We need a small digital benchtop centrifuge for molecular biology benches, so people can spin samples down between pipetting steps instead of queuing for the big machine. It has to take at least ten 1.5 or 2 ml tubes (10.8 mm body, 13 mm rim, about 38 mm below the rim, up to 3 g full) and at least two 8-tube PCR strips (9 mm pitch, 6.2 mm holes) without swapping rotors. Loose 0.5 ml tubes (8.1 mm hole) and 0.2 ml tubes should go in too. I want at least 2,900 g at the tips of the big tubes, and speed and time that you can set, from 1,200 rpm up.

Bench space is tight: 210 x 210 mm and 145 mm high at most with the lid shut, and under 1.5 kg. It still mustn't creep on a smooth bench when someone presses a key, or when opposite tubes differ by 0.1 g. Users have a pipette in one hand, so the lid has to open and close with the other, with no more than 10 N, and stay open at 70° or more. Opening it must cut the drive, and the rotor must stop within 3 seconds. A tube that comes loose stays inside. If a whole load leaks, none of it reaches the electrics. The rotor comes out without tools, and everything gets wiped with 70% ethanol. Power is our 24 V, 30 W adapter with a 5.5 x 2.1 mm barrel plug.

Plan on 10,000 a year. We're a plastics moulder with a hand-assembly line. We have no balancing machine, so parts that spin must come out balanced, and the line works with hand tools.

---

**Working out speed, forces and layout**

1. **Tips at about 58 mm, 7000 rpm.** A 38 mm tube at 45° in a hole at R33 has its tip at about 58.5 mm. At 733 rad/s that gives 733² × 0.0585 / 9.81 = 3200 g. With tips at only 45 mm the rotor would need 7600 rpm, and even ten 11 mm holes would have about 0.6 mm of wall between them.

2. **The loads follow.** A 3 g tube with its mass at about 48 mm pulls 0.003 × 0.048 × 733² = 77 N. A 0.1 g mismatch at 60 mm makes 3.2 N. A loose tube leaves at about 35 m/s with 1.9 J.

3. **One square rotor for both kinds of tube.** PCR strips are straight, 63 mm between end centres, so they suit flat sides. Four slanted sides carry a strip each, and a cone inside them carries twelve large tubes, 30° apart, so each has an opposite partner. Two round rotors would mean swapping. The square is 94.6 mm across. Sleeves in the large holes take 0.5 and 0.2 ml tubes.

**A rotor that is balanced as made**

4. **Glass-filled nylon, with drilled tube holes.** The rotor is PA6-GF30, 2.4 mm thick, and 4.2 mm in the cone that carries the tubes. A disc gate in the bore fills it evenly all round. Moulded tube holes would leave weld lines in the narrow bridges between them, so these holes are drilled in an indexing jig.

5. **A cone centres it, tabs hold it.** The rotor sits on a 15° cone of the acetal hub, without play. A keyed spigot drives it. Two elastic tabs snap over its boss, and their 45° ramps press it down. Spin throws the tabs outward, which tightens the lock. A central nut would also hold, but it can be forgotten. The hub is moulded over a brass core, because the M3 set screw needs a metal thread.

**Keeping still on a smooth bench**

6. **Soft motor mounts.** Bolted rigidly, the motor would pass the 3.2 N into the case. A key pressed through the film takes an estimated 4.4 N, and the sum, 7.6 N, leaves the grip of the feet no margin (decision 7). So motor and a 3 mm steel plate hang in three silicone cups at R40. The loaded unit weighs about 300 g, so 0.1 g at 60 mm moves it only 0.1 × 60 / 300 = 0.02 mm. After 0.8 mm of sway the cups meet stops. The hub has 4.1 mm and the motor bell 3.2 mm to the nearest fixed part at rest. Away from resonance, a 0.1 g mismatch stays well clear of the stops, but one unpaired 3 g tube can knock against them. The driver board, screwed to the same base, is therefore to carry an accelerometer, which isn't in the model yet, and the controller is to brake the rotor when it feels these knocks. Its limit is to be set by trial with one unpaired tube.

7. **Steel ballast.** Three 96 × 16 × 16 bars add 3 × 189 = 567 g and bring the machine to 1.28 kg. At a friction of 0.6 it slides at 1.28 × 9.81 × 0.6 = 7.5 N. Without the bars that falls to 4.2 N, which leaves no margin for a key press. Suction feet would hold as well, but have to be peeled off to move the machine.

**A lid for one hand**

8. **Press to shut, press to open.** A hook that is pulled open needs a second hand on the case. A press pushes the machine onto the bench. The lid's tongue pushes down a sprung ejector, and a wire catch follows a heart-shaped track in it, holding it at 5 mm. A second press frees it. Two torsion springs swing the lid to 82° against a rotary damper.

9. **The latch closes before the drive is live.** The frame's chute shuts the ejector's two jaws on the tongue by 2.8 mm of travel. The ejector trips the lid switch only at about 3.1 mm. That gap is some 0.15 mm at the switch's plunger, so the switch's tolerance must be worked in before release. The board drives the motor's upper switches through that switch, and shorts the windings when it opens. A powered lock would keep hands out until the rotor stops, but it needs an actuator and a release for power cuts. So far there is only braking, and that doesn't keep a hand off the turning rotor, so this need is missed: before release, the lid must get a lock that holds it shut until the rotor stands still. To be worked out are how an actuator bars the ejector's second stroke on the 5 W that the adapter has left, where it fits beside the chute, and how the lid is freed in a power cut.

10. **Polycarbonate, 2.2 mm.** The lid must be clear and take the blow of a loose tube. Acrylic is clear too, but brittle.

**Keeping liquid off the electrics**

11. **The bowl is one piece with the housing.** A separate bowl would add a joint for liquid to find. The only hole in its floor, for the motor, has a rubber boot 15 mm high. A whole load is 12 × 2 + 32 × 0.2 = 30 ml. On the flat floor alone (6280 mm²) that stands 4.8 mm deep. Liquid in the latch slot runs down the chute toward a drain in the base.

12. **Flame-rated ABS for the case.** It encloses motor and boards. Walls are 2.5 mm, and 2.2 mm at bowl and rim.

**How the pieces are made**

- Housing, base, lid, latch frame, ejector, sleeves, window: injection moulded. They need draft and even walls. The housing has slides for panel, hinge bores and rear openings.
- Rotor: moulded, then drilled. Its strip holes are eased by 5° so that the mould halves shut off in them.
- Hub core: turned and drilled, with bore and stem in one chucking. Hub: moulded over it.
- Feet, boot, mounts: pressed rubber, with undercuts small enough to strip.
- Motor plate: stamped and zinc plated. Ballast: sawn, drilled and plated.
- Hinge pins: cold headed. Catch and springs: formed from wire.
- Overlay: die-cut PET film. Its panel curves one way at a time, so the film lies flat without stretching.
- Circuit boards: FR4, with reflowed parts; the LCD's pins are soldered by hand.
- Bought: motor, damper, LCD, keys, lid switch, jack, power switch, screws and washers.

**Order of assembly**

1. Screw the ballast into the base.
2. Fit mounts and motor to the plate, set the hub on the shaft, and screw the unit to the base. Add the driver board.
3. Into the housing go boot, display, latch with its switch, damper and lid springs. Pin on the lid, then fit jack and power switch.
4. Plug in the wiring, close the case with four screws from below, and press the feet over them.
5. Stick on window and overlay. Click on the rotor.

**Check against the brief**

The model still lacks the lid lock, the accelerometer and the hub's skirt.

- Capacity: met, twelve large tubes and four strips (ten and two asked), with sleeves for the small tubes.
- 2,900 g: about 3200 g at 7000 rpm, as long as the controller holds the speed within 4%; whether 25 W reaches that speed against air drag is to be tested. Small tubes in sleeves end further in and get less.
- Speed and time: four keys and the LCD set them. Running from 1,200 rpm up is to be tested: I estimate mount resonances near 830 and 1900 rpm, and the second lies in the working range, so the cups must become softer or better damped.
- Size: met, 177 wide, about 190 deep over the power switch, 128 high, of 210 × 210 × 145 mm. The open lid reaches some 34 mm behind the back, and the plug needs room there too.
- Mass: met, 1.28 kg of 1.5 kg.
- No creep: to be tested; it holds on paper at a friction of 0.6. One unpaired tube can drive the mounts onto their stops; the imbalance cut-out is then to end the run (decision 6), and its limit is to be tested too.
- Lid force: the ejector spring gives 0.36 N/mm × 15 mm = 5.4 N, or 6.3 N at the pad. With friction and lid springs I estimate 7.4 N; to be tested.
- Open at 70°: to be tested; the stop is at 82°. The springs' surplus over weight and friction is small, an estimated 14 N mm at its least, so weak springs will show here first.
- Drive cut on opening: met, as the rising ejector frees the switch. A tool pushed into the slot can still defeat it, so the lock must also sense the lid itself.
- Stop in 3 s: to be tested; I estimate 1.5 s. During that time the rotor can be touched: keeping hands off it is missed (decision 9).
- Loose tube: to be tested on moulded lids, and on the bowl's ABS wall, at which the tubes point.
- Spill: to be tested. The depth is safe, 4.8 mm against 15, but the boot's grip is unproven, and so is the path of liquid that the rotor throws into the latch slot. Liquid can also run down the hub, whose foot ends inside the boot's opening: the hub needs a skirt over the boot.
- Rotor out without tools: met, by pinching two tabs.
- 70% ethanol: to be tested on lid and case, since polycarbonate and ABS can craze where moulding leaves stress.
- Supply: met, 24 V and 25 W of 30 W, if the controller caps the current during run-up.
- 10,000 a year: moulding suits it; the time to drill 120,000 tube holes and to assemble by hand has to be worked out.
- Balance as made: to be tested on moulded and drilled rotors.
- Hand tools: met; besides screwdrivers, the set screw needs a hex key, the jack's nut a spanner, and the LCD, jack and lid switch a soldering iron.

design.py (build123d, millimetres) builds the pieces and their assembly, and ends with product, the parts list, where each made piece names the folder of its shop programs. Its other words: bodies: what moves as one, the first standing still; joins: how the copies of a body hold; joints: a tree, each at 0 in the pose drawn; after: joints that move first; holds_by: the pair that keeps a setting, or hand, or load; stops: copies that meet at the end of a range; loops: pins that close a linkage; followers: pushed along until they touch; springs: their two ends; order: each copy with the way it comes from, and how far; show: about six seconds of the product at work; comes_out: pulls right out; along: threaded on before the wire is fixed; beside: lies by the product; pushed: stays until it is moved on; limbs: a latch, tab or flap that bends as part of its piece; yearly: how many are made in a year; spec: the ratings, loads, sizes and flows of such a product; harnesses: wires and cables with their ends, holds and runs, cut to length. Part 1 of 2:

FILE: design.py
"""Digital mini centrifuge: 7000 rpm, 12 microtubes and four PCR strips, push-push lid."""
import functools
import math

from build123d import *


# Housing and base. The rotor turns about z; the outside is centred on MID_Y.
WALL, RIM_WALL, MID_Y = 2.5, 2.2, -3.5
FOOT_H, SEAM, SHOULDER, RIM_TOP = 8, 18, 66, 76.5
ROWS = [(SEAM, 88.5, -95.5, 88, 0.75), (44, 87.5, -92.2, 85.5, 0.69), (SHOULDER, 85, -89, 81.5, 0.56)]  # z, half width, front, back, fullness
RIM_R, RIM_EDGE, RIM_DRAFT = 79.5, 1.2, 3
BOWL_R, BOWL_FLOOR, BOWL_CORNER, BOWL_HOLE_R = 70, 42.5, 16, 23
LIP_H, LIP_INSET = 2, 1.45  # locating lip
FLOOR = FOOT_H + WALL
LUG_ANGLE, LUG_W, LUG_R, LUG_TOP = 59.5, 5.5, 84.5, 70.25
SPINE_HALF, SPINE_Y, SPINE_TOP, SPINE_CORNER = 30, 89.5, 69, 4  # flat back under the hinge
TOWER_TOP, TOWER_BORE = 54, 7.6  # screw towers over the feet
TOWERS = [(sx * 57, MID_Y + sy * 59.5) for sx in (-1, 1) for sy in (-1, 1)]
PILOT, SMALL_PILOT = 2.3, 1.8  # for 2.9 and 2.2 thread-forming screws
REAR = Plane((0, SPINE_Y, SEAM), x_dir=(1, 0, 0), z_dir=(0, 1, 0)).rotated((1, 0, 0))
JACK_V, JACK_DEPTH, SWITCH_DEPTH, TAB_PITCH, ROCK = -13, 13, 17, 7, 22  # 24 V inlet and power switch
JACK_AT, ROCKER_AT = REAR.location * Pos(-15, JACK_V), REAR.location * Pos(10, JACK_V)

# Inside the power switch, about the rocker's pivot: a sprung plunger rides over the fulcrum of a see-saw contact blade
FULCRUM_Z, CHAMBER_FLOOR, CONTACT_X = -8.5, -10, 2.4
BLADE_W, BLADE_H, BLADE_T, BLADE_PLAY = 5, 4.2, 0.5, 0.05
KNOB_Z, KNOB_R, SOCKET_TOP, NOSE_R, NOSE_LIFT = -5, 2.4, 1.8, 1.2, 0.6
ROCKER_SPRING = {"wire": 0.35, "outer": 2 * NOSE_R, "active_coils": 10, "free_length": 8.5, "fitted_length": 5.5}

# Front panel: a gentle crown, with its upper corners rolled back along slanted lines
PANEL = Plane((0, -91.6, 42), x_dir=(1, 0, 0), z_dir=(0, -1, 0)).rotated((-9, 0, 0))
CROWN_R, CROWN_HALF, WING_FLAT, WING_FAN, WING_R = 150, 22, 8.5, 23, 40
PANEL_CORNERS, PANEL_ROUND = [(-33.5, -18.5), (33.5, -18.5), (42, 18.5), (-42, 18.5)], 4
FILM, PANE, LEDGE_W, LEDGE_DEPTH = 0.15, 1, 26, 2.4
WINDOW_W, WINDOW_H, WINDOW_V, WINDOW_LAP = 40, 14, 3, 1.5
KEY_V, KEY_TRAVEL, INNER_KEY, OUTER_KEY = -11.5, 0.25, (7, 7.5), (21, 6)  # keys: x, height
BOARD_T, DISPLAY_DEPTH, DISPLAY_SCREW_X = 1.6, 7.75, 29.2
DISPLAY_W, DISPLAY_V, LCD_T, LCD_PIN_HOLE = 66, (-18, 13), 4.5, 0.8
LCD_PINS = [(2 * k - 15, -7.7) for k in range(16)] + [(19, 7.7), (-19, 7.7)]  # the glass's row, then the backlight's two
DISPLAY_AT = PANEL.location * Pos(0, 0, -DISPLAY_DEPTH - BOARD_T)
DRIVER_W, DRIVER_L, DRIVER_AT = 40, 84, Pos(58, MID_Y, 18.2)
DRIVER_HOLES = [(sx * (DRIVER_W / 2 - 4), sy * (DRIVER_L / 2 - 4)) for sx in (-1, 1) for sy in (-1, 1)]

# Lid, about its hinge axis and as it lies when latched
HINGE_Y, HINGE_Z, OPEN, PRESS = 82.5, 76, 82, 1.2  # PRESS: degrees past the latched place
HINGE = Pos(0, HINGE_Y, HINGE_Z)
LID_R, LID_WALL, LID_RIM, LID_TOP, LID_Y = 84.5, 2.2, -3, 52, -85.5
DOME_R, DOME_CORNER = 100, 25
PAD_Y, PAD_X_R, PAD_Y_R, PAD_H = -137, 18, 9, 2.5
BLOCK_HALF, BLOCK_R, EAR_X, EAR_R, EAVE = 22, 5, (22.4, 31), 4.8, 7
PIN_D, PIN_L, PIN_HEAD, PIN_NECK = 3, EAR_X[1] + 0.2, (5.5, 1), (3.2, 2.4)  # the two pins meet tip to tip; the neck is square
DAMPER_D, DAMPER_L, DAMPER_FOOT, DAMPER_ROTOR_D = 7, 16, 6, 5
POCKET_X, POCKET_HALF = (10, 20), 3.3
WIRE, COIL_R, COIL_PITCH, COILS, PRELOAD = 0.8, 2.5, 0.85, 10, 45  # lid springs; PRELOAD: degrees, with the lid open

# Push-push latch, about the underside of its flange on the ejector's axis
LATCH_Y, LATCH_Z = -76.1, 35.5
LATCH = Pos(0, LATCH_Y, LATCH_Z)
SLOT_W, SLOT_Y = 12, (-80.3, -73.3)
LATCH_TRAVEL, EJECTOR_STROKE = 5, 9  # until it is latched; until it bottoms
EJECTOR_HALF, EJECTOR_T, EJECTOR_HEAD, STEM_D = 4.15, 4, (8, 21), 2.8
JAW_TOP, JAW_T, JAW_OPEN, HOOK_X, HOOK_H = RIM_TOP - 0.5 - LATCH_Z, 0.8, 5.75, 3, 1.6
TONGUE_HALF, TONGUE_T, TONGUE_NECK, TONGUE_HEAD, TONGUE_PLAY, TONGUE_ROOT = 2.5, 3, 1.35, 2.2, 0.3, (4.5, 5)
CHUTE_HALF, CHUTE_TOP, CHUTE_WALL, SPRING_SEAT = (4.2, 2.1), 35, 1.8, -10
# Heart cam, about the catch's tip at rest: the tip rises round the right, drops into the notch, and at the next press leaves by the left
TRACK = [(-0.65, -0.5), (0.65, -0.5), (0.65, 1.5), (3, 3.9), (3, 6.2), (1.7, 7.3), (1.7, 9.7), (0.45, 9.7), (0.3, 6.2), (-1.6, 7.8), (-1.6, 9.7), (-2.8, 9.7), (-2.8, 2.1), (-0.65, -0.05)]
HEART = [(-0.9, 2), (1.7, 4.6), (1.7, 5.7), (-0.4, 4.4), (-1.3, 5.2), (-1.3, 2.6)]
CATCH_Z, CATCH_TIP, TRACK_FLOOR = 9.6, 0.45, 0.4
CATCH_D, CATCH_L, CATCH_BEND, CATCH_KINK, CATCH_SHANK, EYE_R, EYE_Y, EYE_ANGLE = 0.9, 23, 1, 2, 5, 2.45, 3.6, 300
CATCH_REACH, PIVOT_D, PIVOT_H = math.sqrt(CATCH_L**2 - EYE_R**2), 3.8, 1
PIVOT = Pos(0, EYE_Y - PIVOT_H / 2, CATCH_Z - CATCH_L) * Rot(-90, 0, 0)
EJECTOR_SPRING = {"wire": 0.4, "outer": 4, "active_coils": 15, "free_length": 25, "fitted_length": EJECTOR_HEAD[0] - SPRING_SEAT}
FRAME_SCREWS, FRAME_PEGS, FRAME_SINK, PEG_D = [(-13, 15.8), (13, 15.8)], [(-8, 26), (8, 26)], 0.6, 2
SWITCH_X, SWITCH_Y, SWITCH_T, SWITCH_TRAVEL, PLUNGER_OUT = 5.65, 2.8, 5.3, 2.1, 3.1  # it trips at 0.8, once the jaws have shut, and the ejector presses it 1.6
SWITCH_HOLES = [(SWITCH_X + 4, SWITCH_Y + side * 4.15) for side in (-1, 1)]

# Rotor and hub, about the top of the rotor's floor
ROTOR_Z, ROTOR_T, ROTOR_HALF, ROTOR_CHAMFER, ROTOR_TOP = 67.5, 2.4, 47.3, 13.6, 20.4
DISH_R, DECK_Z, DECK_HALF, DECK_CORNER, SHUT_OFF = 23.7, 13.2, 39.4, 4.5, 5
TUBES, TUBE_D, TUBE_R, TUBE_TILT, TUBE_LEAD = 12, 11, 33, 45, 0.2
CONE_T, SEAT_R, SEAT_CONE, KEY_LEAD = 4.2, 10.6, 15, 0.8  # the wall that carries the tubes, and the centring socket under the boss
STRIP, STRIP_PITCH, STRIP_D, STRIP_Y, STRIP_TILT = 8, 9, 6.2, 42.9, 50  # tube 0.2 hole, at pitch 9 for strips of eight
BOSS_R, BOSS_H, BOSS_CONE, BORE_D, KEY_W, KEY_L = 12.5, 4.9, 6, 11, 8, 17
HUB_R, HUB_FOOT, TAB_ROOT, TAB_TOP, TAB_W = 11.4, -10.7, -8.5, 14, 7.6
BARB, BARB_LAND, TAB_PRELOAD = 0.9, 0.35, 0.25
CORE_D, CORE_TOP, COLLAR_D, COLLAR_H, SHAFT_D, SHAFT_FLAT = 7, 2.5, 13, 7, 4, 1.5
SET_SCREW_Z, BARB_Z = HUB_FOOT - COLLAR_H / 2, BOSS_H + BARB - BARB_LAND - TAB_PRELOAD

ADAPTER_D, ADAPTER_L, ADAPTER_COLLAR = 10.8, 12, (13, 1.2)  # outside as a tube 1.5
ADAPTER_BORES = {"Large adapter": 8.1, "Small adapter": STRIP_D}  # tube 0.5 hole, tube 0.2 hole

# Motor unit. It hangs in three soft cups, whose stops act before anything that spins can touch
MOTOR_D, MOTOR_FOOT, MOTOR_H, MOTOR_PCD, SHAFT_TOP = 35, 6.5, 30, 25, ROTOR_Z + CORE_TOP
PLATE_Z, PLATE_T, PLATE_CORNER, PLATE_HOLE, MOUNT_R = FLOOR + 4, 3, 12.5, 15, 40
ISOLATOR_D, CUP_BORE, CUP_H, CUP_WALL, SLEEVE_H, SQUEEZE = 20, 11, 10, 0.8, 2.5, 0.5
SWAY, SAG = 0.8, 0.5  # its travel each way from where it hangs, and how far its weight lowers it
POST_D, POST_STEP_D, WASHER_D, WASHER_T = 6, 8, 18, 1
MOTOR_Z, POST_TOP = PLATE_Z + PLATE_T, PLATE_Z + CUP_H + SLEEVE_H
COVER_R, COVER_HOLE_R, COVER_H, COVER_SQUEEZE = 28.5, 15.5, 15, 0.25

# Steel bars that keep it still on the bench
BALLAST_L, BALLAST_W, BALLAST_HOLE = 96, 16, 6.5
BALLASTS = [(0, -58.5, 0), (0, 58.5, 0), (-66, MID_Y, 90)]  # x, y, angle

CUT, KEEP = Mode.SUBTRACT, Mode.INTERSECT
ON_FLOOR = (Align.CENTER, Align.CENTER, Align.MIN)


def tan(degrees):
    return math.tan(math.radians(degrees))


def polar(r, degrees):
    return r * math.cos(math.radians(degrees)), r * math.sin(math.radians(degrees))


def turn(point, degrees):
    return polar(math.hypot(*point), math.degrees(math.atan2(point[1], point[0])) + degrees)


MOUNTS, PLATE_CORNERS = ([polar(r, a) for a in (60, 180, 300)] for r in (MOUNT_R, MOUNT_R + 2 * PLATE_CORNER))
MOTOR_HOLES = [polar(MOTOR_PCD / 2, a) for a in (45, 135, 225, 315)]


def turned(*points, blend=None):
    """A profile of (r, z) or (r, z, corner radius), revolved about z. With blend, a curve round that corner closes it."""
    with BuildPart() as part:
        with BuildSketch(Plane.XZ) as profile:
            with BuildLine():
                Polyline([p[:2] for p in points], close=not blend)
                if blend:
                    Bezier(points[-1], blend, points[0])
            make_face()
            for r, z, radius in (p for p in points if len(p) == 3):
                fillet(profile.vertices().sort_by_distance((r, z, 0))[0], radius)
        revolve(axis=Axis.Z)
    return part.part


def post(x, y, z0, z1, d, draft=0):
    """A round post or hole, d across at z0, that narrows toward z1."""
    return turned((0, z0), (d / 2, z0), (d / 2 - abs(z1 - z0) * tan(draft), z1), (0, z1)).moved(Pos(x, y))


def slab(x0, x1, y0, y1, z0, z1, draft=0, corner=0):
    """A block that has these sizes at z0 and narrows toward z1."""
    with BuildPart() as part:
        with BuildSketch(Plane.XY.offset(z0)) as plan:
            with Locations(((x0 + x1) / 2, (y0 + y1) / 2)):
                Rectangle(abs(x1 - x0), abs(y1 - y0))
            if corner:
                fillet(plan.vertices(), corner)
        extrude(amount=z1 - z0, taper=draft)
    return part.part


def prism(plane, points, start, end):
    with BuildPart() as part:
        with BuildSketch(plane.offset(start)):
            with BuildLine():
                Polyline(points, close=True)
            make_face()
        extrude(amount=end - start, dir=plane.z_dir)
    return part.part


def outline(row, inset=0, z=None):
    """The body's plan at one row, between a circle (fullness 0.55) and a square."""
    level, half, front, back, k = row
    reach = [3 * k * t * (1 - t) ** 2 + t * t * (3 - 2 * t) for t in (0, 0.2, 0.4, 0.6, 0.8, 1)]
    ring = [turn((-u, v), a) for a in (0, 90, 180, 270) for u, v in zip(reach, reach[:0:-1])]
    with BuildSketch() as plan:
        with BuildLine():
            Spline([(u * (half - inset), (back + front) / 2 + v * ((back - front) / 2 - inset)) for u, v in ring], periodic=True)
        make_face()
    return plan.face().moved(Pos(0, 0, level if z is None else z))


def lip(inset, height):
    """The plan of the seam, raised."""
    with BuildPart() as part:
        extrude(outline(ROWS[0], inset), height, dir=(0, 0, 1))
        add(slab(inset - SPINE_HALF, SPINE_HALF - inset, 60, SPINE_Y - inset, SEAM, SEAM + height))
    return part.part


@functools.cache
def shell(depth):
    """The housing as a solid, less depth (0 to 1) of its walls."""
    wall, rim_wall, slope = WALL * depth, RIM_WALL * depth, tan(RIM_DRAFT)
    with BuildPart() as part:
        loft([outline(row, wall) for row in ROWS])
        if depth:
            split(bisect_by=Plane.XY.offset(SHOULDER - wall), keep=Keep.BOTTOM)
        else:
            fillet(part.edges().group_by(Axis.Z)[-1], 1.5)
        r, top, edge = RIM_R - rim_wall, RIM_TOP - rim_wall, RIM_EDGE - 0.8 * depth
        rim = turned((r - edge, top), (0, top), (0, top - 15), (r + 15 * slope, top - 15), (r + edge * slope, top - edge), blend=(r, top))
        add([rim.moved(Pos(0, MID_Y)), slab(wall - SPINE_HALF, SPINE_HALF - wall, 50, SPINE_Y - wall, SEAM, SPINE_TOP - wall, 1, SPINE_CORNER - wall)])
        r, floor = BOWL_R + rim_wall, BOWL_FLOOR - rim_wall
        add(turned((r + edge, top + 0.05), (r + edge, top + 5), (0, top + 5), (0, floor), (r - (top - floor) * slope, floor, BOWL_CORNER + rim_wall),
                   (r - edge * slope, top - edge), blend=(r, top)), mode=CUT)
    return part.part


CROWN = math.degrees(CROWN_HALF / CROWN_R)
CROWN_END = Pos(0, 0, -CROWN_R) * Rot(0, CROWN, 0) * Pos(0, 0, CROWN_R)


def fascia(lift):
    """All that lies behind the panel's face, lifted by so much, in the panel's frame."""
    with BuildPart() as part:
        for place, radius, angle, mode in ((Location(), CROWN_R, CROWN, Mode.ADD), (CROWN_END * Pos(WING_FLAT, 0) * Rot(0, 0, WING_FAN), WING_R, 50, KEEP)):
            with BuildSketch(Plane(place * Rot(90, 0, 0))):
                with BuildLine():
                    roll = CenterArc((0, -radius), radius + lift, 90, -angle)
                    run_out = roll @ 1 + (roll % 1) * 30
                    Polyline(roll @ 1, run_out, (run_out.X, -45), (-70, -45), (-70, lift), roll @ 0)
                make_face()
            extrude(amount=60, both=True, mode=mode)
        split(bisect_by=Plane.YZ)
        mirror(about=Plane.YZ)
    return part.part


def panel_plan(grow=0):
    with BuildSketch() as plan:
        Polygon(*PANEL_CORNERS, align=None)
        fillet(plan.vertices(), PANEL_ROUND)
        if grow:
            offset(amount=grow)
    return plan.sketch


def window(grow):
    return slab(-WINDOW_W / 2 - grow, WINDOW_W / 2 + grow, WINDOW_V - WINDOW_H / 2 - grow, WINDOW_V + WINDOW_H / 2 + grow, -5.5, 10, corner=0.5)


@functools.cache
def panel_openings(reach=10):
    """The overlay's recess, the display's opening and the key holes: what the front slide forms."""
    draw = PANEL.to_local_coords(PANEL.origin + Vector(0, -1, 0))
    with BuildPart() as ledges:  # the window lies on these
        with BuildSketch(Plane.XY.offset(-2.5)), Locations((0, WINDOW_V + 0.2)):
            Rectangle(LEDGE_W, WINDOW_H + 6)
            Rectangle(LEDGE_W, WINDOW_H + 0.6, mode=CUT)
        extrude(amount=4, dir=draw, both=True)
        add(fascia(-PANE), mode=KEEP)
    with BuildPart() as part:
        extrude(panel_plan(0.5).moved(Pos(0, 0, -2)), reach, dir=draw, both=True)
        add(fascia(0), mode=CUT)
        with BuildSketch(Plane.XY.offset(-2.5)):
            with Locations((0, WINDOW_V + 0.2)):
                RectangleRounded(WINDOW_W + 2 * WINDOW_LAP + 0.8, WINDOW_H + 2 * WINDOW_LAP + 1.4, 0.5)
            with Locations([(side * x, KEY_V - 0.4) for side in (-1, 1) for x, _ in (INNER_KEY, OUTER_KEY)]):
                RectangleRounded(12, 9, 2)  # the film flexes over these
        extrude(amount=3, dir=draw, both=True)
        add(ledges.part, mode=CUT)
    return part.part.moved(PANEL.location)


def rear_openings(reach=1):
    """For the M8 DC jack and the 19 x 13 rocker switch."""
    return [post(0, 0, -WALL - 0.3, reach, 8.2).moved(JACK_AT), slab(-9.6, 9.6, -6.45, 6.45, -WALL - 0.3, reach).moved(ROCKER_AT)]


def pin_bore(side, reach=BLOCK_HALF + 1):
    return post(0, 0, DAMPER_L / 2, reach, PIN_D + 0.2).moved(HINGE * Rot(0, 90 * side, 0))


def hinge_block():
    with BuildPart() as block:
        add(slab(-BLOCK_HALF, BLOCK_HALF, -BLOCK_R, BLOCK_R, SPINE_TOP - HINGE_Z - 1, BLOCK_R, 0.5))
        fillet(block.edges().filter_by(Axis.X).group_by(Axis.Z)[-1], BLOCK_R - 0.5)
    return block.part.moved(HINGE)


def hinge_hollow():
    """The damper's seat, open from below."""
    x, y = DAMPER_L / 2 + 0.6, DAMPER_D / 2 + 0.15
    with BuildPart() as hollow:
        add(slab(-x, x, -y, y, SPINE_TOP - HINGE_Z - WALL - 0.5, y, 0.5))
        fillet(hollow.edges().filter_by(Axis.X).group_by(Axis.Z)[-1], y - 0.3)
    return hollow.part.moved(HINGE)


def latch_slot():
    """Its front wall slopes, so that the tongue and any spill go down the latch's chute."""
    (front, back), lip_y, under = SLOT_Y, LATCH_Y - 2.5, RIM_TOP - RIM_WALL
    points = [(front, RIM_TOP + 1), (front, RIM_TOP - 0.2), (lip_y, under + 0.5), (lip_y, under - 0.1), (back, under - 0.1), (back, RIM_TOP + 1)]
    return prism(Plane.YZ, points, -SLOT_W / 2, SLOT_W / 2)


@functools.cache
def moulded_housing():
    seat_rib = prism(Plane.XY, [(-1.9, DISPLAY_V[0] + 2), (1.9, DISPLAY_V[0] + 2), (2.3, 25), (-2.3, 25)], -DISPLAY_DEPTH, 0)  # for the display board
    low, high = (WINDOW_V + side * (WINDOW_H / 2 + 3) for side in (-1, 1))
    ledge_pad = prism(Plane.YZ, [(low, 0), (low, -LEDGE_DEPTH), (high, -LEDGE_DEPTH), (high + 9, -1.2), (high + 9, 0)], -LEDGE_W / 2 - 1, LEDGE_W / 2 + 1)
    with BuildPart() as bosses:
        add(ledge_pad.moved(PANEL.location))
        add([post(x, y, TOWER_TOP, SHOULDER, 6, -0.5) for x, y in TOWERS])
        add([post(x, LATCH_Y + y, LATCH_Z + WALL, BOWL_FLOOR + 5, 4.4, -0.5) for x, y in FRAME_SCREWS])
        for x, y in FRAME_PEGS:
            add([post(x, LATCH_Y + y, LATCH_Z + WALL, BOWL_FLOOR, 3.4, -0.5), post(x, LATCH_Y + y, LATCH_Z + WALL, LATCH_Z, PEG_D, 0.5)])
        add([slab(side * 6.05, side * 7.5, -RIM_R - 5, -BOWL_R, RIM_TOP, SHOULDER + 1, 1) for side in (-1, 1)])  # these hold the top of the latch's chute
        add([seat_rib.moved(PANEL.location * Pos(x, 0)) for x in (-DISPLAY_SCREW_X, DISPLAY_SCREW_X)])
        add(shell(0.5), mode=KEEP)
    with BuildPart() as openings:
        for side in (-1, 1):  # spring pockets, notched in front, and lower behind, where the upper leg swings
            x0, x1 = (side * x for x in POCKET_X)
            add(slab(x0, x1, -POCKET_HALF, POCKET_HALF, BLOCK_R + 1, SPINE_TOP - HINGE_Z - 0.3, 0.5).moved(HINGE))
            add(slab(x0, x1, -BLOCK_R - 1, 0, BLOCK_R + 1, 2.5, 0.5).moved(HINGE))
            add(slab(x0, x1, 0, BLOCK_R + 1, BLOCK_R + 1, -1, 0.5).moved(HINGE))
            add(pin_bore(side))
        add(post(0, 0, BOWL_FLOOR - 5, BOWL_FLOOR + 1, 2 * BOWL_HOLE_R))
        add([post(x, y, TOWER_TOP, TOWER_TOP + 9, PILOT) for x, y in TOWERS])
        add([post(x, LATCH_Y + y, LATCH_Z, LATCH_Z + 7.8, SMALL_PILOT) for x, y in FRAME_SCREWS])
        add([hinge_hollow(), latch_slot(), panel_openings(), *rear_openings()])
    lug = slab(-LUG_W / 2, LUG_W / 2, 0.5 - LUG_R, 1 - RIM_R, SHOULDER - 1, LUG_TOP, 2, 0.8)  # the pressed lid ends on these
    with BuildPart() as housing:
        add(shell(0))
        add([shell(1), lip(LIP_INSET - 0.2, LIP_H + 0.2)], mode=CUT)
        add([bosses.part, hinge_block(), *(lug.moved(Pos(0, MID_Y) * Rot(0, 0, side * LUG_ANGLE)) for side in (-1, 1))])
        add(openings.part, mode=CUT)
    return housing.part


def make_housing():
    with BuildPart() as housing:
        add(moulded_housing())
        with Locations(PANEL), GridLocations(2 * DISPLAY_SCREW_X, 0, 2, 1):  # drilled, under the overlay
            add(post(0, KEY_V, -DISPLAY_DEPTH - 1, 0, SMALL_PILOT), mode=CUT)
    return housing.part


def tray(inset, top):
    """The base as a solid, less inset of its walls."""
    bottom = FOOT_H + inset
    with BuildPart() as part:
        loft([outline(ROWS[0], inset + tuck, z) for tuck, z in ((2.2, bottom), (1, bottom + 3.5), (0, top))])
        add(slab(inset - SPINE_HALF, SPINE_HALF - inset, 50, SPINE_Y - inset, top, bottom, 2, SPINE_CORNER - inset))
    return part.part


@functools.cache
def make_base():
    posts = [(x, y, POST_TOP) for x, y in MOUNTS] + [tuple((DRIVER_AT * Pos(x, y)).position) for x, y in DRIVER_HOLES]
    posts += [(x, y, FLOOR + BALLAST_W - 0.2) for x, y, _ in BALLASTS]
    (x0, y0), (x1, y1) = TOWERS[0], TOWERS[-1]
    with BuildPart() as base:
        add([tray(0, SEAM), lip(LIP_INSET, LIP_H)])
        add(tray(WALL, SEAM + LIP_H), mode=CUT)
        with BuildSketch(Plane.XY.offset(FLOOR)):  # ribs from tower to tower and round the ballast
            with Locations((0, MID_Y)):
                Rectangle(x1 - x0 + 1.4, y1 - y0 + 1.4)
                Rectangle(x1 - x0 - 1.4, y1 - y0 - 1.4, mode=CUT)
            with Locations([Pos(x, y) * Rot(0, 0, angle) for x, y, angle in BALLASTS]):
                Rectangle(BALLAST_L + 4, BALLAST_W + 3.4)
                Rectangle(BALLAST_L + 1, BALLAST_W + 0.6, mode=CUT)
        extrude(amount=2)
        add([post(x, y, FLOOR, top, POST_D, 0.5) for x, y, top in posts])
        with Locations(MOUNTS):
            add([post(0, 0, FLOOR, PLATE_Z + CUP_H, POST_STEP_D, 0.5), post(0, 0, FLOOR, MOTOR_Z + 1, CUP_BORE - 2 * SWAY, 0.5)])
        add([post(x, y, top, max(top - 9.7, FLOOR - 1), PILOT + 0.05, 0.5) for x, y, top in posts], mode=CUT)
        add([post(x, y, FOOT_H, PLATE_Z + 1, 5, 1) for x, y in MOUNTS] + [post(x, y, FOOT_H, PLATE_Z, 3, 1) for x, y, _ in BALLASTS], mode=CUT)
        with Locations(TOWERS):  # the case screws sit deep in these, under the feet
            add(post(0, 0, FLOOR, TOWER_TOP, TOWER_BORE + 3.6, 1))
            add([post(0, 0, FOOT_H, TOWER_TOP - WALL, TOWER_BORE, 1), post(0, 0, TOWER_TOP - WALL, TOWER_TOP, 3.3)], mode=CUT)
        with BuildSketch():  # vents, and a drain under the latch
            with Locations((0, LATCH_Y)):
                SlotOverall(14, 2)
            with Locations((-22, MID_Y), (47, MID_Y), (68, MID_Y)):
                with GridLocations(0, 6, 1, 9):
                    SlotOverall(14, 2)
        extrude(amount=FLOOR, mode=CUT)
    return base.part


def make_ballast():
    with BuildPart() as bar:
        Box(BALLAST_L, BALLAST_W, BALLAST_W, align=ON_FLOOR)
        Hole(BALLAST_HOLE / 2)
    return bar.part


def make_foot():
    r = TOWER_BORE / 2 + 0.1
    barbs = [(r + out, FOOT_H + z + up) for z in (1.5, 4.5) for out, up in ((0, 0), (0.4, 0.2), (0.4, 0.8), (0, 2.2))]  # its stem plugs the screw tower
    return turned((0, 2), (5, 2), (6, 0), (9, 0, 1.2), (10, FOOT_H), (r, FOOT_H), *barbs, (r - 0.7, FOOT_H + 7.5), (0, FOOT_H + 7.5))


def dome(inset):
    """The lid's dome as a solid, less inset."""
    with BuildPart() as part:
        with BuildSketch(Plane.XZ) as profile:
            Polygon((0, LID_RIM), (LID_R - inset, LID_RIM), (LID_R - inset - 60 * tan(2), LID_RIM + 60), (0, LID_RIM + 60), align=None)
            with Locations((0, LID_TOP - DOME_R)):
                Circle(DOME_R - inset, mode=KEEP)
            fillet(profile.vertices().group_by(Axis.Y)[1], DOME_CORNER - inset)
        revolve(axis=Axis.Z)
    return part.part.moved(Pos(0, LID_Y))


def lid_form(inset):
    """The dome with its oval press pad."""
    with BuildPart() as part:
        for z, grow in ((15, 1.5), (LID_TOP, -1)):
            with BuildSketch(Plane.XY.offset(z)):
                with Locations((0, PAD_Y)):
                    Ellipse(PAD_X_R + grow - inset, PAD_Y_R + grow - inset)
        loft()
        add(dome(inset - PAD_H), mode=KEEP)
        add(dome(inset))
    return part.part


HEEL = [turn((y, SPINE_TOP - HINGE_Z), OPEN) for y in (6, 2)]  # lands flat on the housing when the lid is open
EAR_RIDGE = (-19, 15)


def make_ear():
    with BuildPart() as ear:
        with BuildSketch(Plane.YZ):
            Polygon(EAR_RIDGE, (EAR_RIDGE[0], LID_RIM), (0, LID_RIM), polar(EAR_R - 0.1, -40), HEEL[1], HEEL[0], align=None)
            Circle(EAR_R)
        extrude(amount=40)
        add(slab(*EAR_X, -30, 20, -EAR_R, 20, 0.5), mode=KEEP)
    return ear.part


def ear_hollow():
    with BuildPart() as part:
        add(prism(Plane.YZ, [(EAR_RIDGE[0], EAR_RIDGE[1] - LID_WALL), (HEEL[0][0] + 1, HEEL[0][1] - LID_WALL - 0.4), (HEEL[0][0] + 1, -6), (EAR_RIDGE[0], -6)], 0, 40))
        add(slab(EAR_X[0] + LID_WALL, EAR_X[1] - LID_WALL, -30, 20, -6, 20, 0.5), mode=KEEP)
    return part.part


def lid_notch():
    return slab(-EAR_X[0] - 0.25, EAR_X[0] + 0.25, -20, 10, -6, EAVE, 0.5)


def pin_hole(side, reach=EAR_X[1]):
    """Round in the ear's inner wall, square in its outer wall."""
    half = PIN_NECK[0] / 2 + 0.05
    return (post(0, 0, EAR_X[0], reach, PIN_D + 0.2) + slab(-half, half, -half, half, EAR_X[1] - LID_WALL - 1, reach)).moved(Rot(0, 90 * side, 0))


TONGUE_Y, NOTCH_Z, NOTCH_H = LATCH_Y - HINGE_Y, LATCH_Z + JAW_TOP - HOOK_H - LATCH_TRAVEL - HINGE_Z, HOOK_H + 0.8


def tongue_notches():
    """For the jaws' hooks."""
    return [slab(side * TONGUE_NECK, side * TONGUE_ROOT[0], TONGUE_Y - TONGUE_T, TONGUE_Y + TONGUE_T, NOTCH_Z, NOTCH_Z + NOTCH_H) for side in (-1, 1)]


@functools.cache
def make_lid():
    front, back, (root_half, root_z) = TONGUE_Y - TONGUE_T / 2, TONGUE_Y + TONGUE_T / 2, TONGUE_ROOT
    with BuildPart() as ribs:
        add([slab(side * root_half, side * (root_half - 1), back, back + 25, root_z, 40, -0.5) for side in (-1, 1)])
        add(prism(Plane.YZ, [(back, root_z + 0.5), (back + 20, 40), (back, 40)], -10, 10), mode=KEEP)
    with BuildPart() as tongue:
        add(slab(-TONGUE_HALF, TONGUE_HALF, front, back, NOTCH_Z - TONGUE_HEAD, 30, -0.5))
        chamfer(tongue.edges().group_by(Axis.Z)[0], 0.8)
        add(tongue_notches(), mode=CUT)
        add([slab(-root_half, root_half, front - 0.2, back + 0.2, root_z, 30, -0.5), ribs.part])
        add(lid_form(LID_WALL / 2) + post(0, LID_Y, 0, -20, 2 * LID_R - 4), mode=KEEP)
    with BuildPart() as lid:
        add(make_ear())
        mirror(about=Plane.YZ)
        with BuildSketch(Plane.XY.offset(EAVE)):  # the springs bear under this eave
            with Locations((0, LID_Y)):
                Circle(LID_R + 2)
            Rectangle(2 * EAR_X[1] - 2, 36, mode=KEEP)
        extrude(amount=2)
        add(lid_form(0))
        add([lid_form(LID_WALL), lid_notch(), ear_hollow(), ear_hollow().mirror(Plane.YZ)], mode=CUT)
        add(tongue.part)
        add([pin_hole(side) for side in (-1, 1)], mode=CUT)
    return lid.part


def make_hinge_pin():
    """The lid turns it by its square neck, and its knurled tip turns the damper."""
    r, (head, high), (square, neck) = PIN_D / 2, PIN_HEAD, PIN_NECK
    with BuildPart() as pin:
        add(turned((0, -PIN_L), (r - 0.3, -PIN_L), (r, 0.5 - PIN_L), (r, 0), (head / 2, 0), (head / 2, high, 0.4), (0, high)))
        add(slab(-square / 2, square / 2, -square / 2, square / 2, -neck, 0))
    return pin.part


def spring_leg(tip, side):
    """Where a leg that ends at tip (y, z) leaves the coil, in degrees, and its length."""
    reach = math.hypot(*tip)
    return math.degrees(math.atan2(tip[1], tip[0]) + side * math.acos(COIL_R / reach)), math.sqrt(reach**2 - COIL_R**2)


SPRING_TIPS = (POCKET_HALF - 0.1 - WIRE / 2, SPINE_TOP - HINGE_Z), turn((-4.5, EAVE - WIRE / 2), -OPEN)  # at the foot of the pocket's rear wall, and under the lid's eave
(COIL_START, LOWER_LEG), (COIL_END, UPPER_LEG) = spring_leg(SPRING_TIPS[0], 1), spring_leg(SPRING_TIPS[1], -1)
COIL_ANGLE = 360 * COILS + COIL_END - COIL_START
COIL_L = COIL_ANGLE / 360 * COIL_PITCH
SPRING_X = [side * sum(POCKET_X) / 2 - COIL_L / 2 for side in (-1, 1)]


def make_lid_spring():
    """Along z; closing the lid winds it tighter."""
    r = WIRE / 2 + 0.01
    with BuildPart() as spring:
        add(turned((COIL_R - r, -r), (COIL_R + r, -r), (COIL_R + r, COIL_L + r), (COIL_R - r, COIL_L + r)))
        for z, angle, length in ((0, 0, -LOWER_LEG), (COIL_L, COIL_ANGLE, UPPER_LEG)):
            with BuildSketch(Plane((*polar(COIL_R, angle), z), z_dir=(*polar(1, angle + 90), 0))):
                Circle(WIRE / 2)
            extrude(amount=length)
    return spring.part


def make_catch():
    """A wire link that swings on its eye. Its kink presses the tip on the floor of the cam's track, so it stays where the track puts it."""
    lean = (CATCH_REACH - CATCH_SHANK) * tan(CATCH_KINK)
    with BuildPart() as catch:
        with BuildLine():
            leg = FilletPolyline((EYE_R, CATCH_TIP - EYE_Y, CATCH_REACH), (EYE_R, -lean, CATCH_REACH), (EYE_R, 0, CATCH_SHANK), (EYE_R, 0, 0), radius=CATCH_BEND)
            end = polar(EYE_R, -EYE_ANGLE)
            ThreePointArc(leg @ 1, (-EYE_R, 0, 0), (end[0], 0, end[1]))
        with BuildSketch(Plane(leg @ 0, z_dir=leg % 0)):
            Circle(CATCH_D / 2)
        sweep()
    return catch.part


def chute():
    x, y = CHUTE_HALF
    return slab(-x, x, -y, y, SPRING_SEAT, CHUTE_TOP, -0.5)


def catch_window():
    return slab(-3.2, 3.2, 0, 7, SPRING_SEAT, CHUTE_TOP, -0.5)


def make_latch_frame():
    """A chute that guides the ejector, shuts its jaws and leads spills past the boards; the lug under it seats the spring and carries the catch."""
    x, y = (half + CHUTE_WALL for half in CHUTE_HALF)
    low = PIVOT.position.Z - 3.1
    with BuildPart() as frame:
        with BuildSketch() as plan:
            Polygon((-7, -y), (13, -y), (17, 12), (17, 19), (10, 29.5), (-10, 29.5), (-17, 19), (-17, 12), align=None)
            fillet(plan.vertices(), 1)
        extrude(amount=WALL)
        add([slab(-x, x, -y, y, WALL, CHUTE_TOP, 0.5), slab(-x, CHUTE_HALF[0], -y, y, 0, SPRING_SEAT, 0.5)])
        add([chute(), catch_window(), slab(0, x, -CHUTE_HALF[1], y, 0, SPRING_SEAT)], mode=CUT)
        add([slab(-3.1, 3.1, 0.1 - y, PIVOT.position.Y, SPRING_SEAT, low, 0.5), post(0, 0, -1, PIVOT_H, PIVOT_D).moved(PIVOT)])
        add([post(x, y, WALL, WALL + 2.5, 4.4) for x, y in SWITCH_HOLES])
        add([post(x, y, 0, WALL + 2.5, SMALL_PILOT) for x, y in SWITCH_HOLES] + [post(0, 0, -5.8, PIVOT_H, SMALL_PILOT).moved(PIVOT)], mode=CUT)
        add([post(x, y, 0, WALL, 2.5) for x, y in FRAME_SCREWS] + [post(x, y, 0, WALL, PEG_D + 0.1) for x, y in FRAME_PEGS], mode=CUT)
        add([post(x, y, 0, FRAME_SINK, 4.6) for x, y in FRAME_SCREWS], mode=CUT)
    return frame.part


def make_ejector():
    """The tongue pushes it down by the anvil, and the chute shuts its two jaws on the tongue's neck. The ramp on its finger works the lid switch."""
    (low, root), x, y, hook = EJECTOR_HEAD, EJECTOR_HALF, EJECTOR_T / 2, JAW_TOP - HOOK_H
    knee = (x + 0.35, CHUTE_TOP + 0.3)
    jaw = [(x - JAW_T, root), (x, root), knee, (JAW_OPEN, knee[1] + 2.5), (JAW_OPEN, JAW_TOP), (HOOK_X + 0.9, JAW_TOP), (HOOK_X, hook + 0.7), (HOOK_X, hook),
           (HOOK_X + 1.1, hook), (knee[0] - JAW_T, knee[1])]
    track = Plane((0, 0, CATCH_Z), x_dir=(1, 0, 0), z_dir=(0, -1, 0))
    with BuildPart() as ejector:
        add(prism(Plane.XZ, jaw, -y, y))
        mirror(about=Plane.YZ)
        add([slab(-x, x, -y, y, low, root), slab(-1.8, 1.8, -1.5, 1.5, root, hook - TONGUE_HEAD - TONGUE_PLAY)])
        add(prism(track, TRACK, -y, -TRACK_FLOOR), mode=CUT)
        add(prism(track, HEART, -y, -TRACK_FLOOR))
        add(post(0, 0, SPRING_SEAT + EJECTOR_STROKE, low, STEM_D))
        add(prism(Plane.XZ, [(2.3, low), (2.3, -0.7), (2.6, -0.7), (x, 2.3), (x, low)], -1.5, 1.5))
    return ejector.part


def make_ejector_spring():
    r, length = EJECTOR_SPRING["outer"] / 2, EJECTOR_SPRING["fitted_length"]
    return turned((r - EJECTOR_SPRING["wire"], 0), (r, 0), (r, length), (r - EJECTOR_SPRING["wire"], length))


@functools.cache
def dish(depth):
    """The room above the rotor's upper face, carried depth into its wall."""
    floor_r, deck_more = DISH_R + depth * tan(TUBE_TILT / 2), depth * tan(STRIP_TILT / 2)
    half, boss_r = DECK_HALF + deck_more, BOSS_R - depth
    with BuildPart() as part:
        add(turned((0, BOSS_H - depth), (boss_r - (BOSS_H - depth) * tan(BOSS_CONE), BOSS_H - depth), (boss_r + depth * tan(BOSS_CONE), -depth, 1), (floor_r, -depth, 2 + depth),
                   (floor_r + (DECK_Z + 1) / tan(TUBE_TILT), DECK_Z + 1 - depth), (0, DECK_Z + 1 - depth)))
        add(slab(-half, half, -half, half, DECK_Z - depth, ROTOR_TOP + 1, STRIP_TILT - 90, DECK_CORNER + deck_more))
    return part.part


def seat(d, tilt):
    """A strip's hole, square to its slanted wall."""
    with BuildPart() as part:
        Cylinder(d / 2, 2 * ROTOR_T, rotation=(0, -tilt, 0))
        for z in (-2.6, 2.6):  # its sides are eased, so that the two mould halves shut off in it
            add(prism(Plane.XZ, [(0, 0), (z * tan(SHUT_OFF), z), (-z * tan(tilt), z)], 0.03 - d / 2, d / 2 - 0.03))
    return part.part


def mid_wall(r, foot_r, foot_z, tilt):
    """The height at r of the middle of a wall that rises from its foot."""
    return foot_z + (r - foot_r) * tan(tilt) - ROTOR_T / 2 / math.cos(math.radians(tilt))


TUBE_Z, STRIP_Z = mid_wall(TUBE_R, DISH_R, 0, TUBE_TILT), mid_wall(STRIP_Y, DECK_HALF, DECK_Z, STRIP_TILT)
TUBE_PLACES = [Pos(0, 0, TUBE_Z) * place * Rot(0, -TUBE_TILT, 0) * Pos(0, 0, ROTOR_T / 2) for place in PolarLocations(TUBE_R, TUBES, 180 / TUBES)]  # on the upper face
STRIP_PLACES = [Pos(0, 0, STRIP_Z) * row * hole for row in PolarLocations(STRIP_Y, 4) for hole in GridLocations(0, STRIP_PITCH, 1, STRIP)]


def cone(z):
    """The radius at z of the seat on which rotor and hub centre."""
    return SEAT_R - z * tan(SEAT_CONE)


def keyhole(grow=0):
    with BuildSketch() as plan:
        Circle(BORE_D / 2 + grow)
        RectangleRounded(KEY_W + 2 * grow, KEY_L + 2 * grow, 0.5 + grow)
    return plan.sketch


@functools.cache
def moulded_rotor():
    roof, foot_r, rise = BOSS_H - ROTOR_T, DISH_R - ROTOR_T + CONE_T * math.sqrt(2), DECK_Z + 1
    with BuildPart() as lead_in:
        loft([keyhole(KEY_LEAD).moved(Pos(0, 0, roof)), keyhole().moved(Pos(0, 0, roof + KEY_LEAD))])
        add(post(0, 0, roof, BOSS_H, 2 * cone(roof) - 0.2), mode=KEEP)
    with BuildPart() as rotor:
        with BuildSketch(Plane.XY.offset(ROTOR_TOP)) as plan:
            Rectangle(2 * ROTOR_HALF, 2 * ROTOR_HALF)
            chamfer(plan.vertices(), ROTOR_CHAMFER)
        extrude(amount=-ROTOR_TOP - ROTOR_T - 1, taper=1)
        add(dish(ROTOR_T), mode=KEEP)
        add(turned((DISH_R - 2, -ROTOR_T), (foot_r, -ROTOR_T, 4), (foot_r + rise, rise - ROTOR_T), (DISH_R - 2 + rise, rise - ROTOR_T)))
        add([dish(0), post(0, 0, -ROTOR_T, roof, 2 * cone(-ROTOR_T), SEAT_CONE), lead_in.part], mode=CUT)
        add(turned((BOSS_R - 2.2, BOSS_H - 1), (BOSS_R - 0.7, BOSS_H - 1), (BOSS_R - 0.7, BOSS_H + 0.6, 0.5), (BOSS_R - 2.2, BOSS_H + 0.6, 0.5)))
        extrude(keyhole(), amount=BOSS_H, mode=CUT)
        with Locations(STRIP_PLACES):
            add(seat(STRIP_D, STRIP_TILT), mode=CUT)
    return rotor.part


def make_rotor():
    """The tube holes are drilled and countersunk, so the wall between them has neither notches nor weld lines."""
    with BuildPart() as rotor:
        add(moulded_rotor())
        with Locations(TUBE_PLACES):
            add(post(0, 0, -TUBE_LEAD, 1, TUBE_D, -45) + post(0, 0, -TUBE_LEAD, -CONE_T - 1, TUBE_D), mode=CUT)
    return rotor.part


TAB_Y = KEY_L / 2 - 0.25  # outer face of a tab, at its root


@functools.cache
def make_hub():
    """The rotor sits on the cone alone, and is driven by the keyed spigot. The ramps under two barbs press it down, the harder the faster it spins;
    their flat lands keep it from lifting off. The tabs are drawn free, TAB_PRELOAD into the rotor."""
    top, tip, stem = BOSS_H - ROTOR_T - 0.6, KEY_L / 2 + BARB, TAB_Y + 0.12
    ramp = tip - BARB_LAND - stem
    with BuildPart() as tab:
        add(prism(Plane.YZ, [(TAB_Y - 2, TAB_ROOT), (TAB_Y, TAB_ROOT), (stem, BARB_Z - ramp), (stem + ramp, BARB_Z), (tip, BARB_Z), (tip, BARB_Z + 0.4),
                             (TAB_Y + 0.1, BARB_Z + 3), (TAB_Y, TAB_TOP - 1.2), (TAB_Y - 0.8, TAB_TOP), (TAB_Y - 1.65, TAB_TOP)], -TAB_W, TAB_W))
        add(slab(-TAB_W / 2, TAB_W / 2, 0, HUB_R, TAB_ROOT, TAB_TOP, 0.5), mode=KEEP)
        chamfer(tab.edges().filter_by(Axis.Y).group_by(Axis.Z)[-1], 0.8)
        mirror(about=Plane.XZ)
    with BuildPart() as hub:
        add(turned((0, HUB_FOOT), (HUB_R, HUB_FOOT), (cone(-ROTOR_T), -ROTOR_T), (cone(top), top, 0.5), (8.7, top), (8.5, TAB_ROOT), (0, TAB_ROOT)))
        add(slab(-TAB_W / 2 - 1.4, TAB_W / 2 + 1.4, -HUB_R - 1, HUB_R + 1, TAB_ROOT, TAB_TOP, -0.5), mode=CUT)
        add([slab(-TAB_W / 2, TAB_W / 2, side * TAB_Y, side * (HUB_R + 1), HUB_FOOT, TAB_ROOT) for side in (-1, 1)], mode=CUT)
        add(turned((0, TAB_ROOT), (BORE_D / 2 - 0.1, TAB_ROOT), (BORE_D / 2 - 0.25, BOSS_H, 0.8), (0, BOSS_H)))
        add(slab(0.1 - KEY_W / 2, KEY_W / 2 - 0.1, -5.1, 5.1, BOSS_H, TAB_ROOT, -0.5))
        add(tab.part)
        add(post(0, 0, HUB_FOOT, CORE_TOP, CORE_D), mode=CUT)
    return hub.part


@functools.cache
def make_hub_core():
    r, low = COLLAR_D / 2, HUB_FOOT - COLLAR_H
    with BuildPart() as core:
        add(turned((SHAFT_D / 2, low), (r, low), (r, HUB_FOOT), (CORE_D / 2, HUB_FOOT), (CORE_D / 2, CORE_TOP), (SHAFT_D / 2, CORE_TOP)))
        add(post(0, 0, 0, r, 3).moved(Pos(0, 0, SET_SCREW_Z) * Rot(0, 90, 0)), mode=CUT)  # M3
    return core.part


def make_adapter(bore):
    """Collar down."""
    (collar, high), lean = ADAPTER_COLLAR, ADAPTER_L * tan(0.5)
    return turned((bore / 2, 0.2), (bore / 2 + 0.2, 0), (collar / 2, 0), (collar / 2, high), (ADAPTER_D / 2, high), (ADAPTER_D / 2 - lean, ADAPTER_L, 0.5), (bore / 2 + lean, ADAPTER_L))

def make_motor_cover():
    """A rubber boot, buttoned into the bowl's floor."""
    r, under = BOWL_HOLE_R, -RIM_WALL  # crown, groove and bead
    return turned((COVER_HOLE_R, COVER_H), (r - 1.4, 8, 3), (r + 0.3, 2.6, 2), (COVER_R, 1.5, 0.8), (COVER_R, -COVER_SQUEEZE), (r, -COVER_SQUEEZE), (r, under),
                  (r + 1.2, under), (r + 1.2, under - 0.6), (r - 0.2, under - 2), (r - 2, under - 2), (r - 2.1, 2), (r - 3, 6.7, 1), (COVER_HOLE_R, COVER_H - 2.5))


def make_motor_plate():
    with BuildPart() as plate:
        with BuildSketch() as plan:
            Polygon(*PLATE_CORNERS, align=None)
            fillet(plan.vertices(), PLATE_CORNER)
            Circle(4, mode=CUT)
            with Locations(MOUNTS):
                Circle(PLATE_HOLE / 2, mode=CUT)
            with Locations(MOTOR_HOLES):
                Circle(1.7, mode=CUT)
        extrude(amount=PLATE_T)
    return plate.part


def make_isolator():
    """A cup: its rim is buttoned into the plate, and its sleeve is clamped on the step of the post. The rim's foot lands on the floor, its bore on the post, its collar on the washer."""
    r, neck, bore, sleeve = ISOLATOR_D / 2, PLATE_HOLE / 2, CUP_BORE / 2, POST_D / 2 + 1.2
    low, collar, top = FLOOR + SWAY + SAG - PLATE_Z, CUP_H + SLEEVE_H - SWAY + SAG, CUP_H + SLEEVE_H + SQUEEZE
    return turned((bore, low), (r - 1.2, low, 1), (r - 1, 0), (neck, 0), (neck, PLATE_T), (r, PLATE_T), (r - 0.2, collar), (neck + 0.3, collar), (neck + 0.2, PLATE_T + 1.5, 0.5),
                  (bore + CUP_WALL, PLATE_T + 1.5, 0.5), (bore + CUP_WALL, CUP_H + 1.2, 0.8), (sleeve, CUP_H + 1.2), (sleeve, top), (POST_D / 2, top), (POST_D / 2, CUP_H), (bore, CUP_H))


def make_overlay():
    with BuildPart() as overlay:
        extrude(panel_plan(), 12, both=True)
        add(fascia(FILM), mode=KEEP)
        add([fascia(0), window(0)], mode=CUT)
    return overlay.part


def make_window():
    with BuildPart() as pane:
        add(window(WINDOW_LAP))
        add(fascia(0), mode=KEEP)
        add(fascia(-PANE), mode=CUT)
    return pane.part


def make_display_board():
    with BuildPart() as board:
        add(slab(-DISPLAY_W / 2, DISPLAY_W / 2, *DISPLAY_V, 0, BOARD_T, corner=2))
        add([post(side * DISPLAY_SCREW_X, KEY_V, 0, BOARD_T, 2.5) for side in (-1, 1)], mode=CUT)
        add([post(x, WINDOW_V + y, 0, BOARD_T, LCD_PIN_HOLE) for x, y in LCD_PINS], mode=CUT)
    return board.part


def make_driver_board():
    with BuildPart() as board:
        add(slab(-DRIVER_W / 2, DRIVER_W / 2, -DRIVER_L / 2, DRIVER_L / 2, 0, BOARD_T, corner=2))
        add([post(x, y, 0, BOARD_T, 3.2) for x, y in DRIVER_HOLES], mode=CUT)
    return board.part


# Bought parts


def make_motor():
    with BuildPart() as stator:
        add(post(0, 0, 0, MOTOR_FOOT, MOTOR_D))
        add([post(x, y, 0, MOTOR_FOOT - 1, 3) for x, y in MOTOR_HOLES] + [post(0, 0, 0, MOTOR_FOOT, SHAFT_D + 0.06)], mode=CUT)
    return stator.part


def make_motor_bell():
    r, s, top = MOTOR_D / 2, SHAFT_D / 2, SHAFT_TOP - MOTOR_Z
    with BuildPart() as bell:
        add(turned((0, 0.5), (s, 0.5), (s, MOTOR_FOOT + 0.5), (r, MOTOR_FOOT + 0.5), (r, MOTOR_H, 2), (s - 0.01, MOTOR_H), (s - 0.01, top), (0, top)))
        add(slab(SHAFT_FLAT, s, -s, s, MOTOR_H + 3, top), mode=CUT)
    return bell.part


def make_damper():
    """Along x. Its foot keeps it from turning."""
    with BuildPart() as body:
        with BuildSketch(Plane.YZ):
            Circle(DAMPER_D / 2)
            Rectangle(DAMPER_D, DAMPER_FOOT, align=(Align.CENTER, Align.MAX))
            Circle(DAMPER_ROTOR_D / 2 + 0.03, mode=CUT)
        extrude(amount=DAMPER_L / 2, both=True)
    return body.part


def make_damper_rotor():
    return make_washer(PIN_D - 0.08, DAMPER_ROTOR_D, DAMPER_L).moved(Rot(0, 90, 0) * Pos(0, 0, -DAMPER_L / 2))


def make_lcd():
    """Its pins pass through the board, and are soldered from behind."""
    with BuildPart() as lcd:
        add(slab(-WINDOW_W / 2 - 1.5, WINDOW_W / 2 + 1.5, -WINDOW_H / 2 - 1.5, WINDOW_H / 2 + 1.5, 0, LCD_T))
        with Locations(LCD_PINS):
            add(slab(-0.25, 0.25, -0.15, 0.15, -BOARD_T - 0.8, 0))
    return lcd.part


def make_key_switch():
    with BuildPart() as body:
        Box(6, 6, 3.5, align=ON_FLOOR)
        add(post(0, 0, 2 - KEY_TRAVEL, 3.5, 3.6), mode=CUT)
    return body.part


def make_key_stem(height):
    return turned((0, 2), (1.75, 2), (1.75, height, 0.6), (0, height))


def make_lid_switch():
    with BuildPart() as body:
        add(slab(SWITCH_X, SWITCH_X + 6.5, SWITCH_Y - 6.65, SWITCH_Y + 6.65, -SWITCH_T, 0))
        add([slab(SWITCH_X + 6.5, SWITCH_X + 10, SWITCH_Y + k - 0.2, SWITCH_Y + k + 0.2, -SWITCH_T / 2 - 0.5, -SWITCH_T / 2 + 0.5) for k in (-5, 0, 5)])
        add([post(x, y, -SWITCH_T, 0, 2.3) for x, y in SWITCH_HOLES], mode=CUT)
        add(post(0, 0, SWITCH_X, SWITCH_X + 0.8 + SWITCH_TRAVEL, 2.1).moved(Pos(0, 0, -SWITCH_T / 2) * Rot(0, 90, 0)), mode=CUT)
    return body.part


def make_switch_plunger():
    return turned((0, SWITCH_X - PLUNGER_OUT), (1, SWITCH_X - PLUNGER_OUT, 0.9), (1, SWITCH_X + 0.8), (0, SWITCH_X + 0.8))


def make_jack():
    """For a 5.5 x 2.1 barrel plug."""
    return turned((0, -JACK_DEPTH), (3.25, -JACK_DEPTH), (3.25, -8), (4, -8), (4, 0), (5, 0), (5, 2), (2.8, 2), (2.8, -7.5), (1, -7.5), (1, 0), (0, 0))


def make_jack_nut():
    with BuildPart() as nut:
        with BuildSketch():
            RegularPolygon(6.5, 6, major_radius=False)
            Circle(4, mode=CUT)
        extrude(amount=4)
    return nut.part


KNOB_DOWN, KNOB_ASIDE = polar(-KNOB_Z, ROCK / 2)
BLADE_TILT = math.degrees(math.atan2(KNOB_ASIDE, -FULCRUM_Z - KNOB_DOWN))
PLUNGER_Z = SOCKET_TOP - ROCKER_SPRING["fitted_length"]
NOSE_Z = (FULCRUM_Z * math.cos(math.radians(BLADE_TILT)) + BLADE_T + NOSE_R) / math.cos(math.radians(BLADE_TILT + ROCK / 2))


def make_power_switch():
    """One tab ends in the fixed contact, the other in the blade's fulcrum."""
    with BuildPart() as body:
        add([slab(-10.5, 10.5, -7.5, 7.5, 0, 2), slab(-9.5, 9.5, -6.35, 6.35, -11, 0)])
        add(prism(Plane.XZ, [(-10, -WALL - 0.05), (10, -WALL - 0.05), (9.4, -8), (-9.4, -8)], -3, 3))  # snap wings
        add([slab(x - 0.4, x + 0.4, -2.4, 2.4, -SWITCH_DEPTH, -11) for x in (-TAB_PITCH / 2, TAB_PITCH / 2)])
        add(slab(-8.4, 8.4, -5.15, 5.15, -3.95, 2), mode=CUT)
        add([slab(-x, x, -y, y, CHAMBER_FLOOR, 0) for x, y in ((5, BLADE_W / 2 + 0.2), (0.65, BLADE_W / 2 + 1.2))], mode=CUT)
        Cylinder(1.05, 12.2, rotation=(90, 0, 0), mode=CUT)
        add([slab(x0, x1, -1, 1, CHAMBER_FLOOR, CHAMBER_FLOOR + 0.4) for x0, x1 in ((-TAB_PITCH / 2 - 0.4, -CONTACT_X), (0, TAB_PITCH / 2 + 0.4))])
        add(slab(-CONTACT_X, 1 - CONTACT_X, -1, 1, CHAMBER_FLOOR, FULCRUM_Z - CONTACT_X * tan(BLADE_TILT)))
        add(prism(Plane.XZ, [(-0.6, CHAMBER_FLOOR), (0.6, CHAMBER_FLOOR), (0, FULCRUM_Z)], -BLADE_W / 2, BLADE_W / 2))
    return body.part


def make_power_rocker():
    """Its hollow stem guides the plunger, and ends in a knob that tips the blade."""
    with BuildPart() as rocker:
        add(prism(Plane.XZ, [(-9, -2.5), (9, -2.5), (9, 4), (0, 3), (-9, 4)], -5, 5))
        Cylinder(8.2, 10, rotation=(90, 0, 0), mode=KEEP)
        Cylinder(1, 12, rotation=(90, 0, 0))
        add(post(0, 0, KNOB_Z, 0, 2 * NOSE_R + 1.2))
        with Locations((0, 0, KNOB_Z)):
            Cylinder(KNOB_R, BLADE_W - 1, rotation=(90, 0, 0))
        add(post(0, 0, FULCRUM_Z, SOCKET_TOP, 2 * NOSE_R + 0.1), mode=CUT)
    return rocker.part


def make_rocker_plunger():
    """Its round nose slides on the greased blade."""
    with BuildPart() as plunger:
        add(post(0, 0, NOSE_Z, PLUNGER_Z, 2 * NOSE_R))
        with Locations((0, 0, NOSE_Z)):
            Sphere(NOSE_R)
    return plunger.part


def make_rocker_spring():
    d = ROCKER_SPRING["outer"]
    return make_washer(d - 2 * ROCKER_SPRING["wire"], d, ROCKER_SPRING["fitted_length"])
